**Kick-off memo: valet stand**

Hotels and furniture shops ask us for a floor stand that keeps one man's suit in shape overnight: jacket, trousers, ties, shoes, and the things from his pockets. We plan 2,000 a year. Factory cost, with bought parts but without packing, should stay under 55 euros.

**Size.** At most 1,200 mm high, 520 mm wide with the tie holders put away, and 420 mm deep. Empty mass at most 3 kg, because housekeeping lifts it over thresholds.

**What it holds**
- One jacket, 2.5 kg. Jackets are up to 800 mm long from the collar and must hang clear of shoes 120 mm high. The shoulders need support at least 45 mm broad at their outer ends. A folded collar is 10 mm thick and must not be crushed.
- Trousers, 1.5 kg, folded to 270 mm wide, which must not slip off.
- Ties or belts, 0.5 kg on each side, with at least 70 mm of usable reach. Empty holders must put away to within 10 mm of the part that carries them. A guest draws one out with one hand, without steadying the stand.
- Watch, keys and coins, 1 kg.
- One pair of shoes, 1.5 kg.

**Rough use**
- Someone leans on the trouser rest: 70 N straight down at any point, stand empty, no tipping and no damage.
- Someone tugs a tie: 20 N down on a holder at full reach, stand empty, no tipping and no lasting bend.
- Someone pulls a holder outward with 50 N while holding the stand: it stays in.
- Someone sets a foot on the shoe rest: 300 N at any point.
- With the clothes on, with or without shoes, it stays upright on an 8 degree slope, wheels blocked.

**Surroundings.** Heated bedrooms, 30 to 65% humidity, sometimes a damp jacket. Nothing may snag or mark cloth. It must roll in any direction on hard floors and short carpet, pushed with one hand.

**Design reasoning**

**Tall, light and on wheels**

The memo wants something tall, under 3 kg and free to roll, so tipping comes before strength. The jacket sets the height. Shoes 120 mm high on a low rest reach about 174 mm above the floor, and an 800 mm jacket has to end above that, so the collar must sit higher than 974 mm. I put it at 1,042 mm. With the trouser rest above it, the stand is 1,076 mm high.

For the base I take feet 380 mm long and 322 mm apart, centre to centre, with swivel casters 160 mm either side of the middle. A caster trails 9 mm, so in the worst position the wheels touch the floor only 151 mm from the centre fore and aft, and 152 mm sideways. All my tipping sums use those figures.

**One column or two**

A single column on a cross base has fewer pieces. But 70 N on the end of a trouser rest 193 mm from the centre puts 70 × 193 = 13,500 N mm into its one foot joint, and the tray and shoe rest need brackets of their own. Two uprights 322 mm apart turn that moment into a push and pull of 42 N. Tray, stretcher and hanger then simply span between them and stop the frame from racking. I choose two.

For material I compare beech with steel tube and a moulded plastic hanger. Two uprights in 25 × 1.5 mm tube weigh about 1.5 kg; in beech they weigh about 0.95 kg. A mould for the hanger might cost 20,000 euros, which is 10 euros a stand in the first year against an aim of 55. Beech needs no tooling beyond jigs, glues well, and can be bought as dowel rod. All the wood is beech, sanded and lacquered, with eased edges so that cloth does not catch.

The uprights are 22 mm thick and taper from 42 mm at the foot to 30 mm at the top. Strength doesn't set this: fully loaded, the stand tips under a push of 97 N × 151 / 1,076 = 13.6 N at the top. The width is there for two 8 mm dowels at each end. A screw from below pulls each foot joint tight while the glue sets.

Each foot is 25 mm high and 22 mm thick. The two shoe rails and the stretcher are one and the same piece, 300 × 18 × 20 mm, with two 6 mm dowels at each end so that it can't turn. With 300 N at mid-span, the rail sees at most 300 × 300 / 4 / 1,200 = 19 MPa, which beech, breaking at about 100, carries easily.

**The hanger**

The arms slope down from 24 degrees at the neck to about 44 degrees at the tips, and they broaden from 28 to 55.5 mm at the shoulder. Cut from one board, the hanger needs a blank of about 469 × 180 × 56 mm. That is 3.3 kg of beech, most of it turned to chips, and the grain runs out across the arms. Two halves joined in the middle put the joint where the trouser rest loads the neck. So I make three pieces, a neck and two arms, with grain along each arm. Tapered fingers 10 mm long join them and give more than twice the glue area of a plain butt. The fingers wedge tight, so a jig only has to press them together.

Each arm sits on a mitred upright 161 mm from the centre, so the jacket's weight goes straight down.

**Trousers and ties on one bar**

A hinged trouser clamp grips well but adds hinges, a spring and adjustment, and the cost aim argues against that. A plain bar with ribbed rubber tape along the top should do the job with the trousers' own weight. The tape is 306 mm long for trousers 270 mm wide, and stands 0.8 mm above the wood. Two 10 mm posts hold the bar 12 mm above the neck, which leaves room for the collar.

Tie holders that swing out from the bar's ends, even if only 70 mm long, would fold back to 123 mm from the centre, against trousers that reach 135 mm. Rods that slide into the bar stay clear of them. Each has 80 mm of travel and a 50 mm guide. Under a 20 N tug, a 4 mm steel rod sees 20 × 80 / 6.28 = 255 MPa at the mouth of the hole; drawn free-cutting steel yields at about 440 MPa. A 3 mm rod would see 604 MPa and stay bent.

Two 50 mm guides, and two 87 mm slots for the tails, leave 112 mm in the middle of a 386 mm bar for the posts. A clip on the tail stops the rod. It goes on from below, so ring and rod can be renewed.

The guest draws the rod with one hand, and 23 N × 152 / 1,066 = 3.3 N at that height tips the empty stand. A stiff friction device is therefore out. A small O-ring hugs the rod by its own stretch, and I expect it to drag about 1 N.

**Making and assembling 2,000**

Feet, uprights, tray, neck, arms and bar are routed, then drilled in jigs. Rails and posts are sawn from strip and rod. Feet and uprights each serve both sides when turned round. Tie rods are cut from bright bar, so only their ends are turned; the brass balls are turned in one chucking, and both are nickel plated. Casters, dowels, screws, clips, rings and tape are bought.

The arms are glued to the neck first, and the hanger is sanded and lacquered as one. The rails go between the feet, and the stretcher and tray between the uprights. The uprights go on to the feet, the screws are driven, and the hanger goes on top. The bar is fitted out upside down: rings, then rods with their balls pressed on, then clips. Posts, bar, tape and casters follow.

**Against the memo**

- Size: met. 1,076 mm high, 469 mm wide over the arms, 380 mm deep, against 1,200, 520 and 420.
- Mass: met, 2.36 kg of 3.
- Jacket: met. An 800 mm jacket clears the shoes by 68 mm, the shoulders are 55.5 mm broad against 45, and the collar has 12 mm for its 10.
- Trousers: the tape is long enough; grip on smooth cloth is to be tested. If they slip, the tape must be wider.
- Tie holders: reach met, 80 mm against 70; put away, met, 6 mm proud of an allowed 10. At 0.5 kg the rod sees 64 MPa. One-handed drawing is to be tested: unbraked, the stand may roll after the hand before the rod slides, and then the ring must drag less.
- Tug of 20 N: met. The stand tips at 23 × 152 / 121 = 29 N.
- Pull of 50 N: the clip presses on the wood with about 3 MPa, which is safe on end grain that bears about 50. The ball's press fit is to be tested.
- Lean of 70 N on the trouser rest: met. At the bar's very end it tips at 23 × 152 / 41 = 85 N, and the bar sees about 11 MPa at the post hole. The far post pulls on its glue with 70 × 165.5 / 55 = 211 N, only about 0.5 MPa.
- Foot on the shoe rest: the wood is safe. The end dowels, and a caster that may take 250 N and must be rated for it, are to be tested.
- Slope: met only with the trousers near the middle of the bar. With jacket, trousers and ties all taken at the top and the empty stand's centre at about 480 mm, it tips at about 11.4 degrees with shoes and 9.7 without. Sideways, without shoes and with ties on the downhill side only, at full reach, it is about 8.6 degrees, a thin margin. Trousers laid flush with the bar's downhill end, 58 mm off centre, cut that to about 7.8, so the feet must stand further apart.
- Pocket things and shoes: the weights are met. 10 N at mid-tray gives 10 × 300 / 4 = 750 N mm, under 1 MPa, and the shoes' 15 N is a twentieth of the 300 N above. The tray's rim, closed all round, keeps coins from sliding off.
- Rolling: free to turn any way; carpet is to be tested. Pushed at the very top, the stand tips if the wheels resist with more than 0.14 of its weight, so on carpet it is better pushed lower down. If the carpet test finds that much resistance, the casters need larger wheels, and the feet must stand further apart to make up for their longer trail and greater height. With 7 mm more trail and the feet left where they are, a lean on the bar's end would tip the stand at 23 × 145 / 48 = 69 N.
- Humidity, snagging, and damp cloth on the lacquer: to be tested.
- Cost: not costed. Parts and work must be priced against the 55 euros before release. The shared rail, the reversible feet and uprights, the three-piece hanger and the bought parts serve it.

Some weak spots remain open, and the buyer has still to be asked about them. A hand on the outer end of a hanger arm tips the empty stand at about 43 N; a wider base would raise that. With 5 N of ties at full reach, pushing a rod home takes about 5 N even when waxed, so the other hand should hold the stand. Free casters would let the stand roll from under a leaning hand or a foot on the shoe rest, so all four have a wheel brake with a pedal. In line with the stand's foot the pedal lies under it, out of reach; a last push sideways swings all four out, 18 mm clear of the wood. The brakes help only when someone sets them, their hold is to be tested, and a braked stand tips where a free one rolls. It can also still shift by up to 18 mm on its swivels. A tray hollow run out to the ends would be open there for about 14 mm on each side of the upright, where a coin can slide off. So it stops short of the ends, and a rim 7 mm high closes it all round. I leave out ballast: it would help against tipping, but the memo's lean and tug are met without it, and wider feet are to answer the slope.

design.py (build123d, millimetres) builds the pieces and their assembly, and ends with product, the parts list, where each made piece names the folder of its shop programs. Its other words: bodies: what moves as one, the first standing still; joins: how the copies of a body hold; joints: a tree, each at 0 in the pose drawn; holds_by: the pair that keeps a setting, or hand, or load; stops: copies that meet at the end of a range; rolls: how it runs on the floor; order: each copy with the way it comes from, and how far; show: about six seconds of the product at work; along: threaded on before the wire is fixed; carries: the load of its use; yearly: how many are made in a year; spec: the ratings, loads, sizes and flows of such a product.

FILE: design.py
"""Valet stand in lacquered beech: hanger, tray, trouser bar with two pull-out tie rods, shoe rails, casters."""
from math import asin, cos, degrees, radians, sin, sqrt, tan

from build123d import *


# Frame
span = 300  # between the uprights, and between the feet
side_t = 22  # thickness of uprights and feet
side_x = (span + side_t) / 2
ease = 1.5  # radius on the edges
play, glue_room = 0.1, 0.25  # round glued pegs, and at the tips of posts and fingers
peg_chamfer = 1
dowel_d, dowel_l, dowel_holes = 8, 35, (17, 20)  # depth in foot or arm, and in the upright
cross_dowel_d, cross_dowel_l, cross_holes = 6, 30, (14, 18)  # depth in foot or upright, and in rail, stretcher or tray
screw_d, screw_l, screw_head, screw_hole, screw_pilot = 4, 60, 8, 4.5, 2.8

# Casters
caster_y, caster_h = 160, 31
wheel_d, wheel_w, trail = 25, 10, 9
socket_d, socket_l, stem_d, axle_d = 9.5, 17, 7, 4
barb_d, barb_l, barbs = 10.1, 2, (4, 8, 12)  # rings on the socket that bite into the wood
flange_d, flange_t, fork_t = 16, 1, 1.5
pedal_l = 29  # the brake's pedal, from the stem: it stays within the foot's end whichever way the caster turns

# Feet, rails and stretcher
foot_l, foot_h, foot_top_r, foot_toe_r = 380, 25, 14, 5
foot_top = caster_h + foot_h
foot_dowel_y = 13
rail_w, rail_h, rail_r, rail_y, stretcher_z = 18, 20, 2, 102, 410
rail_dowel_z = 4.5  # two dowels at each end, one above the other

# Tray: a short tongue at each end butts on the upright
tray_l, tray_w, tray_h, tray_floor, tray_z, tongue_w = 294, 66, 19, 12, 764, 24
tray_corner_r, tray_under_r, hollow_r, hollow_flat, rim_r = 18, 12, 25, 26, 1
tongue_r = 1.5  # the cutter's radius at the tongue's root
tray_dowel_y = 6

# Hanger: its underside is an arch under the neck, which runs on in a flatter arc under each arm
neck_t, neck_w, neck_h, neck_side_r, neck_round, neck_edge_r = 28, 104, 61, 80, 12, 4
arch_z, arch_r, arm_r, joint_angle = 981, 180, 550, 24
finger_l, finger_pitch, fingers = 10, 6.7, 4  # tapered: they wedge tight on their flanks
finger_tip = 1.5  # the bottom of a groove is as wide as the saw
finger_end = finger_l / 2 - glue_room
# Arm sections: distance from the middle of the joint, front, back, height
arm_rows = [*[(s, -neck_t / 2, neck_t / 2, h) for s, h in ((-8, 29), (finger_l / 2, 26), (30, 23.5))],
            (60, -15, 15, 22.5), (85, -18, 17, 23.5), (110, -24, 19, 25), (132, -31, 21, 26.5), (150, -34, 21.5, 26.5)]
nose_l, nose_sweep = 38, -3
arm_dowel_y = 7
neck_top = arch_z + neck_h
neck_joint = Pos(0, 0, -arch_r) * Rot(Y=joint_angle) * Pos(0, 0, arch_r)
joint = Pos(0, 0, arch_z) * neck_joint

# Uprights: they taper, and their tops are mitred to the arms
upright_d, upright_top_d = 42, 30
arm_centre = (joint * Pos(0, 0, -arm_r)).position
seat_angle = degrees(asin((side_x - arm_centre.X) / arm_r))
seat_z = arm_centre.Z + sqrt(arm_r**2 - (side_t / 2 / cos(radians(seat_angle)))**2) * cos(radians(seat_angle))
upright_l = seat_z - foot_top
upright_tip = upright_l + side_t / 2 * tan(radians(seat_angle))

# Trouser bar
bar_l, bar_w, bar_h, bar_z, bar_crown, bar_end_r, bar_edge_r = 386, 24, 21, 1054, 2, 12, 2
post_d, post_x = 10, 27.5
post_in_neck, post_in_bar = 20, 14
post_l = post_in_neck + bar_z - neck_top + post_in_bar - 2 * glue_room
recess_l, recess_w, recess_r = 312, 10.5, 3.5
recess_depth = 1.2
strip_l, strip_w, strip_t, rib_pitch, rib_h = 306, 10, 2, 3, 0.35

# Tie rods: each slides in a waxed hole in the bar; its tail runs in a slot in the bar's underside, where a clip stops it
rod_d, rod_z, rod_out, rod_hole = 4, 12, 35, 4.5
ball_d, ball_flat = 7, 2.5
ball_drill, ball_depth, rod_chamfer = 3.95, 4, 0.3  # the ball is pressed home on the rod's knurled end
travel, guide_l = 80, 50
groove_d, clip_d, clip_t, clip_gap = 3.2, 7, 0.6, 2.8  # DIN 6799 size 3.2
groove_w = clip_t + 0.05
tail_l, lead_l, lead_angle = 3.5, 1.5, 20  # behind the guide with the rod out; the cone leads it through the ring
ring_bore, ring_cord = 3.8, 1  # an O-ring, loose in a pocket, hugs the rod by its own stretch and drags about 1 N
slot_w, slot_depth, slot_r, pocket_l = 9, 16.5, 3.5, 3
slot_l, seat_x = travel + tail_l + slot_r, bar_l / 2 - guide_l
ring_x = seat_x + 10
# Pockets across the rod as (x, width, depth): one gives the clip a flat seat, the other sets the ring in line with the hole
pockets = [(seat_x - pocket_l / 2, 10.5, slot_depth), (ring_x, 7.5, 15.3)]
groove_z = ball_depth + travel + guide_l
rod_l = groove_z + tail_l

sides = [Rot(Z=180), Rot()]  # left, right
casters = [Pos(x, 0, 0) * end * Pos(0, -caster_y, 0) for x in (-side_x, side_x) for end in (Rot(), Rot(Z=180))]  # front and rear, wheels inward
axles = [place * Pos(0, trail, wheel_d / 2) for place in casters]
ON_Z = (Align.CENTER, Align.CENTER, Align.MIN)
ON_Y = (Align.CENTER, Align.MIN)


def drilled(at, along, d, depth):
    """The room that a 118 degree drill leaves, from outside the face to its point."""
    with BuildPart() as hole:
        with BuildSketch(Plane.XZ):
            Polygon((0, -d), (d / 2, -d), (d / 2, depth), (0, depth + d / 2 / tan(radians(59))), align=None)
        revolve(axis=Axis.Z)
    return Plane(at, z_dir=along) * hole.part


# Holes as (at, along, diameter, depth), in each piece's own coordinates
UP, DOWN = (0, 0, 1), (0, 0, -1)
arm_up = (-sin(radians(joint_angle)), 0, cos(radians(joint_angle)))
slope_lead = dowel_d / 2  # a hole in a sloping face starts outside it
rail_dowels = [(0, s * rail_dowel_z) for s in (-1, 1)]  # as (y, z)
tray_dowels = [(s * tray_dowel_y, tray_floor / 2) for s in (-1, 1)]
foot_dowels = [(s * rail_y, foot_h / 2 + z) for s in (-1, 1) for _, z in rail_dowels]
upright_dowels = [(y, level + z - foot_top) for level, places in ((stretcher_z, rail_dowels), (tray_z, tray_dowels)) for y, z in places]
rail_holes, tray_holes = [[((s * span / 2, y, z), (-s, 0, 0), cross_dowel_d, cross_holes[1]) for s in (-1, 1) for y, z in places] for places in (rail_dowels, tray_dowels)]
foot_face_holes, upright_face_holes = [[((-side_t / 2, y, z), (1, 0, 0), cross_dowel_d, cross_holes[0]) for y, z in places] for places in (foot_dowels, upright_dowels)]
foot_holes = [*[((0, s * foot_dowel_y, foot_h), DOWN, dowel_d, dowel_holes[0]) for s in (-1, 1)],
              *[((0, s * caster_y, 0), UP, socket_d, socket_l + 1) for s in (-1, 1)]]
upright_holes = [*[((0, s * foot_dowel_y, 0), UP, dowel_d, dowel_holes[1]) for s in (-1, 1)],
                 *[((0, s * arm_dowel_y, upright_l + slope_lead), DOWN, dowel_d, dowel_holes[1] + slope_lead) for s in (-1, 1)],
                 ((0, 0, 0), UP, screw_pilot, screw_l - foot_h + 2)]
arm_holes = [(tuple((joint.inverse() * Pos(side_x, s * arm_dowel_y, seat_z - slope_lead)).position), arm_up, dowel_d, dowel_holes[0] + slope_lead) for s in (-1, 1)]
neck_holes = [((s * post_x, 0, neck_h), DOWN, post_d, post_in_neck) for s in (-1, 1)]
bar_holes = [*[((s * post_x, 0, 0), UP, post_d, post_in_bar) for s in (-1, 1)],
             *[((s * bar_l / 2, 0, rod_z), (-s, 0, 0), rod_hole, guide_l + 1) for s in (-1, 1)]]


def foot_outline():
    with BuildSketch() as outline:
        Rectangle(foot_l, foot_h, align=ON_Y)
        fillet(outline.vertices().group_by(Axis.Y)[-1], foot_top_r)
        fillet(outline.vertices().group_by(Axis.Y)[0], foot_toe_r)
    return outline.sketch


def make_foot():
    with BuildPart() as foot:
        with BuildSketch(Plane.YZ):
            add(foot_outline())
        extrude(amount=side_t / 2, both=True)
        fillet(foot.faces().filter_by(Axis.X).edges(), ease)
        add([drilled(*hole) for hole in foot_holes + foot_face_holes], mode=Mode.SUBTRACT)
        with Locations(Rot(X=180)):
            CounterSinkHole(screw_hole / 2, screw_head / 2, counter_sink_angle=90)
    return foot.part


def make_upright():
    with BuildPart() as upright:
        with BuildSketch(Plane.YZ):
            Polygon((-upright_d / 2, 0), (upright_d / 2, 0), (upright_top_d / 2, upright_tip), (-upright_top_d / 2, upright_tip), align=None)
        extrude(amount=side_t / 2, both=True)
        fillet(upright.edges().sort_by(SortBy.LENGTH)[-4:], ease)
        split(bisect_by=Plane(Pos(0, 0, upright_l) * Rot(Y=seat_angle)), keep=Keep.BOTTOM)
        add([drilled(*hole) for hole in upright_holes + upright_face_holes], mode=Mode.SUBTRACT)
    return upright.part


def make_shoe_rail():
    with BuildPart() as rail:
        with BuildSketch(Plane.YZ):
            RectangleRounded(rail_w, rail_h, rail_r)
        extrude(amount=span / 2, both=True)
        add([drilled(*hole) for hole in rail_holes], mode=Mode.SUBTRACT)
    return rail.part


def make_stretcher():
    return make_shoe_rail()


def tray_section():
    with BuildSketch() as section:
        Rectangle(tray_w, tray_h, align=ON_Y)
        fillet(section.vertices().group_by(Axis.Y)[0], tray_under_r)
        fillet(section.vertices().group_by(Axis.Y)[-1], rim_r)
    return section.sketch


def tray_hollow():
    """The room that a ball-nosed cutter sweeps; it leaves the same rim at the ends as along the sides."""
    width = hollow_flat + 2 * hollow_r
    with BuildPart() as hollow:
        with Locations((0, 0, tray_floor)):
            Box(tray_l - tray_w + width, width, 3 * hollow_r, align=ON_Z)
        fillet(hollow.edges().sort_by(Axis.Z)[:8], hollow_r)  # all but the top edges
    return hollow.part


def tray_outline():
    with BuildSketch() as outline:
        RectangleRounded(tray_l, tray_w, tray_corner_r)
        Rectangle(span, tongue_w)
    return outline.sketch


def make_tray():
    with BuildPart() as tray:
        with BuildSketch(Plane.YZ):
            add(tray_section())
        extrude(amount=span / 2, both=True)
        with BuildSketch() as plan:
            add(tray_outline())
            fillet(plan.vertices().group_by(lambda v: abs(v.Y))[0].group_by(lambda v: abs(v.X))[0], tongue_r)
        extrude(amount=tray_h, mode=Mode.INTERSECT)
        add(tray_hollow(), mode=Mode.SUBTRACT)
        add([drilled(*hole) for hole in tray_holes], mode=Mode.SUBTRACT)
    return tray.part


def neck_outline():
    """The neck seen from the front, out to the tips of its fingers; the crown of the arch is the origin."""
    rise = sqrt(arch_r**2 - finger_end**2) - arch_r
    low, high = [(neck_joint * Pos(finger_end, 0, z)).position for z in (rise, arm_rows[1][3])]
    with BuildSketch() as outline:
        with BuildLine():
            side = RadiusArc((high.X, high.Z), (neck_w / 2, neck_h), neck_side_r)
            mirror([side, Line((low.X, low.Z), side @ 0)], Plane.YZ)
            Line(side @ 1, (-neck_w / 2, neck_h))
            ThreePointArc((-low.X, low.Z), (0, 0), (low.X, low.Z))
        make_face()
    return outline.sketch


def comb(count):
    """The tapered grooves between the fingers, about the middle of the joint; they open toward +x."""
    flank = [(-finger_l / 2, finger_tip / 2), (finger_l / 2, (finger_pitch - finger_tip) / 2)]
    with BuildPart() as grooves:
        with BuildSketch(), GridLocations(0, finger_pitch, 1, count):
            Polygon(*[(x, -y) for x, y in flank], *flank[::-1], align=None)
        extrude(amount=2 * neck_t, both=True)
    return grooves.part


def make_neck():
    with BuildPart() as neck:
        with BuildSketch(Plane.XZ):
            add(neck_outline())
        extrude(amount=neck_t / 2, both=True)
        for radius, edge_r in ((neck_side_r, neck_round), (arch_r, ease)):
            fillet([e for e in neck.edges().filter_by(GeomType.CIRCLE) if abs(e.radius - radius) < 0.01], edge_r)
        with BuildSketch(Plane.YZ), Locations((0, neck_h)):
            RectangleRounded(neck_t, arch_r, neck_edge_r, align=(Align.CENTER, Align.MAX))
        extrude(amount=arch_r, both=True, mode=Mode.INTERSECT)
        add([side * neck_joint * comb(fingers + 1) for side in sides], mode=Mode.SUBTRACT)
        add([drilled(*hole) for hole in neck_holes], mode=Mode.SUBTRACT)
    return neck.part


def arm_body():
    """The right arm before its joints are cut: flat below, round above, closed by an elliptic nose."""
    start, front, back, height = arm_rows[-1]
    rows = [(s, (y0 + y1) / 2, y1 - y0, h, 1) for s, y0, y1, h in arm_rows]
    rows += [(start + nose_l * sin(a), (front + back) / 2 + nose_sweep * sin(a), back - front, height, cos(a)) for a in map(radians, (20, 38, 54, 68, 79, 87))]
    with BuildPart() as body:
        for s, y, w, h, size in rows:
            with BuildSketch(Pos(0, 0, -arm_r) * Rot(Y=degrees(s / arm_r)) * Pos(0, y, arm_r + ease * (1 - size)) * Plane.YZ.location) as section:
                Rectangle(w * size, h * size, align=ON_Y)
                fillet(section.vertices().group_by(Axis.Y)[-1], min(neck_round * w / neck_t, h - 2 * ease) * size)
                fillet(section.vertices().group_by(Axis.Y)[0], ease * size)
        loft()
    return body.part


def make_right_arm():
    with BuildPart() as arm:
        add(arm_body())
        split(bisect_by=Plane.YZ.offset(-finger_end))
        add(Rot(Z=180) * comb(fingers), mode=Mode.SUBTRACT)
        add([drilled(*hole) for hole in arm_holes], mode=Mode.SUBTRACT)
    return arm.part


def make_left_arm():
    return mirror(make_right_arm(), Plane.XZ)


def make_post():
    with BuildPart() as post:
        Cylinder((post_d - play) / 2, post_l, align=ON_Z)
        chamfer(post.edges().filter_by(GeomType.CIRCLE), peg_chamfer)
    return post.part


def bar_section():
    with BuildSketch() as section:
        with BuildLine():
            walls = Polyline((-bar_w / 2, bar_h - bar_crown), (-bar_w / 2, 0), (bar_w / 2, 0), (bar_w / 2, bar_h - bar_crown))
            ThreePointArc(walls @ 0, (0, bar_h), walls @ 1)
        make_face()
        fillet(section.vertices(), bar_edge_r)
    return section.sketch


def bar_outline():
    with BuildSketch() as outline:
        Rectangle(bar_l, bar_h + 1, align=ON_Y)
        fillet(outline.vertices().group_by(Axis.Y)[0], bar_end_r)
    return outline.sketch


def bar_recess():
    return RectangleRounded(recess_l, recess_w, recess_r, mode=Mode.PRIVATE)


def tail_slot():
    return Pos(seat_x - slot_l / 2, 0) * RectangleRounded(slot_l, slot_w, slot_r, mode=Mode.PRIVATE)


def make_trouser_bar():
    with BuildPart() as bar:
        with BuildSketch(Plane.YZ):
            add(bar_section())
        extrude(amount=bar_l / 2, both=True)
        with BuildSketch(Plane.XZ):
            add(bar_outline())
        extrude(amount=bar_w, both=True, mode=Mode.INTERSECT)
        with BuildSketch(Plane.XY.offset(bar_h - recess_depth)):
            add(bar_recess())
        extrude(amount=recess_depth, mode=Mode.SUBTRACT)
        with BuildSketch():
            add([side * tail_slot() for side in sides])
        extrude(amount=slot_depth, mode=Mode.SUBTRACT)
        for x, width, depth in pockets:
            with BuildSketch(), Locations((-x, 0), (x, 0)):
                SlotOverall(width, pocket_l, rotation=90)
            extrude(amount=depth, mode=Mode.SUBTRACT)
        add([drilled(*hole) for hole in bar_holes], mode=Mode.SUBTRACT)
    return bar.part


def make_grip_strip():
    with BuildPart() as strip:
        Box(strip_l, strip_w, strip_t, align=ON_Z)
        with BuildSketch(Plane.XZ), Locations((0, strip_t)), GridLocations(rib_pitch, 0, strip_l // rib_pitch - 1, 1):
            Polygon((0, -rib_h), (rib_pitch, rib_h), (-rib_pitch, rib_h), align=None)
        extrude(amount=strip_w, both=True, mode=Mode.SUBTRACT)
    return strip.part


def make_tie_rod():
    """Along z, from its knurled end back to the tail."""
    r = rod_d / 2
    with BuildPart() as rod:
        with BuildSketch(Plane.XZ):
            Polygon((0, 0), (r - rod_chamfer, 0), (r, rod_chamfer), (r, rod_l - lead_l), (r - lead_l * tan(radians(lead_angle)), rod_l), (0, rod_l), align=None)
            with Locations((groove_d / 2, groove_z)):
                Rectangle(r, groove_w, align=Align.MIN, mode=Mode.SUBTRACT)
        revolve(axis=Axis.Z)
    return rod.part


def make_ball():
    """Its flat lies on z = 0, the ball below."""
    with BuildPart() as ball:
        with Locations((0, 0, -ball_flat)):
            Sphere(ball_d / 2)
        split(bisect_by=Plane.XY, keep=Keep.BOTTOM)
        Hole(ball_drill / 2, ball_depth)
    return ball.part


def make_clip():
    with BuildPart() as clip:
        with BuildSketch():
            Circle(clip_d / 2)
            Circle(groove_d / 2, mode=Mode.SUBTRACT)
            Rectangle(clip_d, clip_gap, align=(Align.MIN, Align.CENTER), mode=Mode.SUBTRACT)
        extrude(amount=clip_t)
    return clip.part


def make_friction_ring():
    with BuildPart() as ring:
        Torus((ring_bore + ring_cord) / 2, ring_cord / 2)
    return ring.part


def make_dowel(size=dowel_d, length=dowel_l):
    with BuildPart() as dowel:
        Cylinder((size - play) / 2, length, align=ON_Z)
        chamfer(dowel.edges().filter_by(GeomType.CIRCLE), peg_chamfer)
    return dowel.part


def make_cross_dowel():
    return make_dowel(cross_dowel_d, cross_dowel_l)


def make_screw():
    with BuildPart() as screw:
        with BuildSketch(Plane.XZ):
            Polygon((0, 0), (0, -screw_l), (screw_d / 2, 1.2 * screw_d - screw_l), (screw_d / 2, -screw_d / 2), (screw_head / 2, 0), align=None)
        revolve(axis=Axis.Z)
    return screw.part


def make_caster_socket():
    """The flange bears under the foot, at z = 0."""
    with BuildPart() as socket:
        Cylinder(socket_d / 2, socket_l, align=ON_Z)
        with Locations([(0, 0, z) for z in barbs]):
            Cone(barb_d / 2, socket_d / 2, barb_l, align=ON_Z)
        with Locations((0, 0, -flange_t)):
            Cylinder(flange_d / 2, flange_t, align=ON_Z)
            Cylinder(stem_d / 2 + 0.05, socket_l, align=ON_Z, mode=Mode.SUBTRACT)
    return socket.part


def make_caster_fork():
    """Stem, thrust face, fork, axle and the brake's pedal, lifted clear of the wheel; the floor is z = 0."""
    crown, cheek, axle_z = wheel_d + fork_t, stem_d, wheel_d / 2
    with BuildPart() as fork:
        with BuildSketch(Plane.YZ):
            with BuildLine():
                Polyline((-cheek, crown + fork_t), (-cheek, crown - fork_t), (trail - axle_d, axle_z - axle_d), (trail + axle_d, axle_z - axle_d),
                         (trail + axle_d, axle_z + axle_d), (cheek, crown + fork_t), close=True)
            make_face()
        extrude(amount=(wheel_w + 1) / 2 + fork_t, both=True)
        Box(wheel_w + 1, 2 * wheel_d, crown, align=ON_Z, mode=Mode.SUBTRACT)
        with Locations((0, trail, axle_z)):
            Cylinder(axle_d / 2, wheel_w + 4 * fork_t, rotation=(0, 90, 0))
        with Locations((0, 0, crown)):
            Box(2 * cheek, pedal_l, fork_t, align=(Align.CENTER, Align.MIN, Align.MIN))
            Cylinder(flange_d / 2, caster_h - flange_t - crown, align=ON_Z)
            Cylinder(stem_d / 2, caster_h - crown + socket_l - 2, align=ON_Z)
    return fork.part


def make_caster_wheel():
    with BuildPart() as wheel:
        Cylinder(wheel_d / 2, wheel_w, rotation=(0, 90, 0))
        fillet(wheel.edges().filter_by(GeomType.CIRCLE), 2)
        Cylinder(axle_d / 2 + 0.1, wheel_w, rotation=(0, 90, 0), mode=Mode.SUBTRACT)
    return wheel.part


if __name__ == "__main__":
    foot, upright, rail, post, dowel, screw = make_foot(), make_upright(), make_shoe_rail(), make_post(), make_dowel(), make_screw()
    rod, ball, clip, ring, cross_dowel = make_tie_rod(), make_ball(), make_clip(), make_friction_ring(), make_cross_dowel()
    socket, fork, wheel = make_caster_socket(), make_caster_fork(), make_caster_wheel()
    mouth = Pos(bar_l / 2, 0, bar_z + rod_z) * Rot(Y=-90)
    dowel_in = dowel_holes[0] - 1
    dowels = [Pos(side_x, s * y, z) for y, z in ((foot_dowel_y, foot_top - dowel_in), (arm_dowel_y, seat_z + dowel_in - dowel_l)) for s in (-1, 1)]
    cross_x = span / 2 + cross_holes[0] - 1
    cross_dowels = [Pos(s * cross_x, y, level + z) * Rot(Y=-90 * s) for s in (-1, 1) for level, places in ((caster_h, foot_dowels), (foot_top, upright_dowels)) for y, z in places]
    assembly = Compound(children=[
        *[side * Pos(side_x, 0, caster_h) * foot for side in sides],  # Foot
        *[Pos(0, s * rail_y, caster_h + foot_h / 2) * rail for s in (-1, 1)],  # Shoe rail
        *[side * Pos(side_x, 0, foot_top) * upright for side in sides],  # Upright
        Pos(0, 0, stretcher_z) * make_stretcher(),  # Stretcher-1
        Pos(0, 0, tray_z) * make_tray(),  # Tray-1
        Pos(0, 0, arch_z) * make_neck(),  # Neck-1
        sides[0] * joint * make_left_arm(),  # Left arm-1
        joint * make_right_arm(),  # Right arm-1
        *[side * Pos(post_x, 0, neck_top - post_in_neck + glue_room) * post for side in sides],  # Post
        Pos(0, 0, bar_z) * make_trouser_bar(),  # Trouser bar-1
        Pos(0, 0, bar_z + bar_h - recess_depth) * make_grip_strip(),  # Grip strip-1
        *[side * mouth * Pos(0, 0, bar_l / 2 - ring_x) * ring for side in sides],  # Friction ring
        *[side * mouth * Pos(0, 0, -rod_out - ball_depth) * rod for side in sides],  # Tie rod
        *[side * mouth * Pos(0, 0, groove_z - rod_out - ball_depth) * clip for side in sides],  # Clip
        *[side * mouth * Pos(0, 0, -rod_out) * ball for side in sides],  # Ball
        *[side * place * dowel for side in sides for place in dowels],  # Dowel
        *[place * cross_dowel for place in cross_dowels],  # Cross dowel
        *[side * Pos(side_x, 0, caster_h) * Rot(X=180) * screw for side in sides],  # Screw
        *[place * Pos(0, 0, caster_h) * socket for place in casters],  # Caster socket
        *[place * fork for place in casters],  # Caster fork
        *[place * wheel for place in axles],  # Caster wheel
    ])

wooden = ["Foot", "Shoe rail", "Upright", "Stretcher", "Tray", "Neck", "Left arm", "Right arm", "Post", "Trouser bar"]
honey, patina = "#e0a24c beech", "#5a5048"
caster = f"swivel caster with wheel brake, {wheel_d} x {wheel_w} wheel, with barbed drive-in socket {socket_d} x {socket_l}"
pair = [(1, -1, "Left", "left rod"), (2, 1, "Right", "right rod")]  # copy, way along x, arm, rod
members = ["Shoe rail-1", "Shoe rail-2", "Stretcher-1", "Tray-1"]  # each has two cross dowels at each end
product = {
    "name": "Valet stand",
    "yearly": 2000,

    "pieces": {
        **{name: {"folder": name.lower().replace(" ", "_"), "material": "beech", "finish": honey} for name in wooden},
        "Tie rod": {"folder": "tie_rod", "material": "free-cutting steel 11SMnPb30", "finish": f"{patina} nickel"},
        "Ball": {"folder": "ball", "material": "brass C360", "finish": f"{patina} nickel"},
        "Grip strip": {"bought": f"self-adhesive ribbed rubber tape {strip_w} x {strip_t}, cut to {strip_l}", "material": "rubber", "finish": "#f1eadb rubber"},
        "Clip": {"bought": f"DIN6799 {groove_d}"},
        "Friction ring": {"bought": f"ORING {ring_bore}x{ring_cord}"},
        "Dowel": {"bought": f"fluted beech dowel {dowel_d} x {dowel_l}", "material": "beech", "finish": "beech"},
        "Cross dowel": {"bought": f"fluted beech dowel {cross_dowel_d} x {cross_dowel_l}", "material": "beech", "finish": "beech"},
        "Screw": {"bought": f"WOOD {screw_d}x{screw_l}"},
        "Caster socket": {"bought": caster, "material": "steel", "finish": "blackened steel"},
        "Caster fork": {"bought": caster, "material": "steel", "finish": "blackened steel"},
        "Caster wheel": {"bought": caster, "material": "PA6", "finish": "black plastic"},
    },
    "bodies": {"frame": [],
               **{rod: [f"Tie rod-{n}", f"Ball-{n}", f"Clip-{n}"] for n, _, _, rod in pair},
               **{f"{part} {n}": [f"Caster {part}-{n}"] for part in ("fork", "wheel") for n in (1, 2, 3, 4)}},

    "joins": [
        *[[a, b, "glue"] for n, _, arm, _ in pair for a, b in [
            ("Shoe rail-1", f"Foot-{n}"), ("Shoe rail-2", f"Foot-{n}"), ("Stretcher-1", f"Upright-{n}"), ("Tray-1", f"Upright-{n}"),
            *[(f"Dowel-{4 * n - k}", f"Upright-{n}") for k in range(4)],
            *[(f"Dowel-{4 * n - k}", f"Foot-{n}" if k > 1 else f"{arm} arm-1") for k in range(4)],
            (f"Upright-{n}", f"Foot-{n}"), (f"Upright-{n}", f"{arm} arm-1"), (f"{arm} arm-1", "Neck-1"),
            *[(f"Cross dowel-{8 * n - 7 + k}", part) for k in range(8) for part in (members[k // 2], f"Foot-{n}" if k < 4 else f"Upright-{n}")],
            (f"Post-{n}", "Neck-1"), (f"Post-{n}", "Trouser bar-1")]],  # PVAc
        ["Grip strip-1", "Trouser bar-1", "glue"],  # the tape's own adhesive, on the lacquered floor of the recess
        *[[f"{part}-{n}", f"Tie rod-{n}", how] for n in (1, 2) for part, how in (("Ball", "press"), ("Clip", "snap"))],
        *[[f"Caster socket-{n}", f"Foot-{(n + 1) // 2}", "press"] for n in (1, 2, 3, 4)],
    ],
    "joints": [
        *[{"name": rod, "type": "slide", "on": "frame", "moves": rod, "at": [s * bar_l / 2, 0, bar_z + rod_z], "axis": [s, 0, 0],
           "range": [-rod_out, travel - rod_out], "holds_by": [f"Friction ring-{n}", f"Tie rod-{n}"]} for n, s, _, rod in pair],
        *[{"name": f"swivel {n}", "type": "hinge", "on": "frame", "moves": f"fork {n}", "at": list((place * Pos(0, 0, caster_h)).position), "axis": UP} for n, place in enumerate(casters, 1)],
        *[{"name": f"wheel {n}", "type": "hinge", "on": f"fork {n}", "moves": f"wheel {n}", "at": list(place.position), "axis": [1, 0, 0]} for n, place in enumerate(axles, 1)],
    ],
    "stops": [{"joint": rod, "at": at, "between": [f"{part}-{n}", "Trouser bar-1"]} for n, _, _, rod in pair for at, part in ((-rod_out, "Ball"), (travel - rod_out, "Clip"))],
    "rolls": {"along": [0, -1, 0], "wheels": [[f"wheel {n}", f"Caster wheel-{n}"] for n in (1, 2, 3, 4)]},
    "order": [
        {"put": ["Foot-1"]},
        *[{"put": put, "from": [1, 0, 0], "travel": 30} for put in (
            [f"Cross dowel-{k}" for k in (1, 2, 3, 4)], members[:2], [f"Cross dowel-{k}" for k in (9, 10, 11, 12)], ["Foot-2"])],
        {"put": ["Dowel-1", "Dowel-2", "Dowel-5", "Dowel-6"], "from": UP, "travel": 30},
        {"group": "uprights", "steps": [
            {"put": ["Upright-1"]},
            *[{"put": put, "from": [1, 0, 0], "travel": 30} for put in (
                [f"Cross dowel-{k}" for k in (5, 6, 7, 8)], members[2:], [f"Cross dowel-{k}" for k in (13, 14, 15, 16)], ["Upright-2"])]]},
        {"put": ["@uprights"], "from": UP, "travel": 40},
        {"put": ["Screw-1", "Screw-2"], "from": DOWN, "travel": 70},
        {"put": ["Dowel-3", "Dowel-4", "Dowel-7", "Dowel-8"], "from": UP, "travel": 40},
        {"group": "hanger", "steps": [  # pressed in a jig whose pins stand in the post and dowel holes, then sanded flush and lacquered as one
            {"put": ["Neck-1"]},
            *[{"put": [f"{arm} arm-1"], "from": [s * cos(radians(joint_angle)), 0, -sin(radians(joint_angle))], "travel": 30} for _, s, arm, _ in pair]]},
        {"put": ["@hanger"], "from": UP, "travel": 90},
        {"put": ["Post-1", "Post-2"], "from": UP, "travel": 30},
        {"group": "bar", "steps": [  # fitted out upside down
            {"put": ["Trouser bar-1"]},
            *[step for n, s, _, rod in pair for step in (
                {"put": [f"Friction ring-{n}"], "from": DOWN, "travel": 20},
                {"group": rod, "steps": [{"put": [f"Tie rod-{n}"]}, {"put": [f"Ball-{n}"], "from": [s, 0, 0], "travel": 10}]},
                {"put": [f"@{rod}"], "from": [s, 0, 0], "travel": 110},
                {"put": [f"Clip-{n}"], "from": DOWN, "travel": 20})]]},
        {"put": ["@bar"], "from": UP, "travel": 30},  # pressed down on a spacer block, which levels it until the glue has set
        {"put": ["Grip strip-1"], "from": UP, "travel": 10},
        *[{"put": [f"Caster {part}-{n}" for part in ("socket", "fork", "wheel")], "from": DOWN, "travel": 30} for n in (1, 2, 3, 4)],
    ],
    "show": [
        {"move": {"swivel 2": 180, "swivel 4": 180}, "seconds": 0.5},
        {"move": {"roll": 200}, "seconds": 1.3},
        {"move": {rod: travel - rod_out for *_, rod in pair}, "seconds": 1.2},
        {"move": {rod: -rod_out for *_, rod in pair}, "seconds": 1.3},
        {"move": {"swivel 1": 180, "swivel 2": 0, "swivel 3": 180, "swivel 4": 0}, "seconds": 0.5},
        {"move": {"roll": 0}, "seconds": 1.3},
    ],
    "carries": [{"on": ["Left arm-1", "Right arm-1"], "newtons": 25}, {"on": ["Grip strip-1"], "newtons": 15}, {"on": ["Tray-1"], "newtons": 10},
                {"on": ["Shoe rail-1", "Shoe rail-2"], "newtons": 15}, {"on": ["Tie rod-1"], "newtons": 5}, {"on": ["Tie rod-2"], "newtons": 5}],
    "spec": {"size": [None, foot_l, 1080], "grams": 2360,
             "loads": [*[{"joint": rod, "newtons": 50} for *_, rod in pair],
                       {"on": "Tie rod-2", "newtons": 20, "way": DOWN, "at": [bar_l / 2 + travel, 0, bar_z + rod_z]},  # a tug at a tie, with the rod right out
                       {"on": "Trouser bar-1", "newtons": 100, "way": DOWN, "at": [side_x, 0, bar_z + bar_h]},  # a hand leaning over the upright
                       {"on": "Trouser bar-1", "newtons": 70, "way": DOWN, "at": [bar_l / 2, 0, bar_z + bar_h]},  # and on the very end
                       {"on": "Tray-1", "newtons": 100, "way": DOWN, "at": [0, 0, tray_z + tray_floor]},
                       {"on": "Shoe rail-1", "newtons": 300, "way": DOWN, "at": [0, -rail_y, caster_h + (foot_h + rail_h) / 2]}]},  # a foot set on it
}
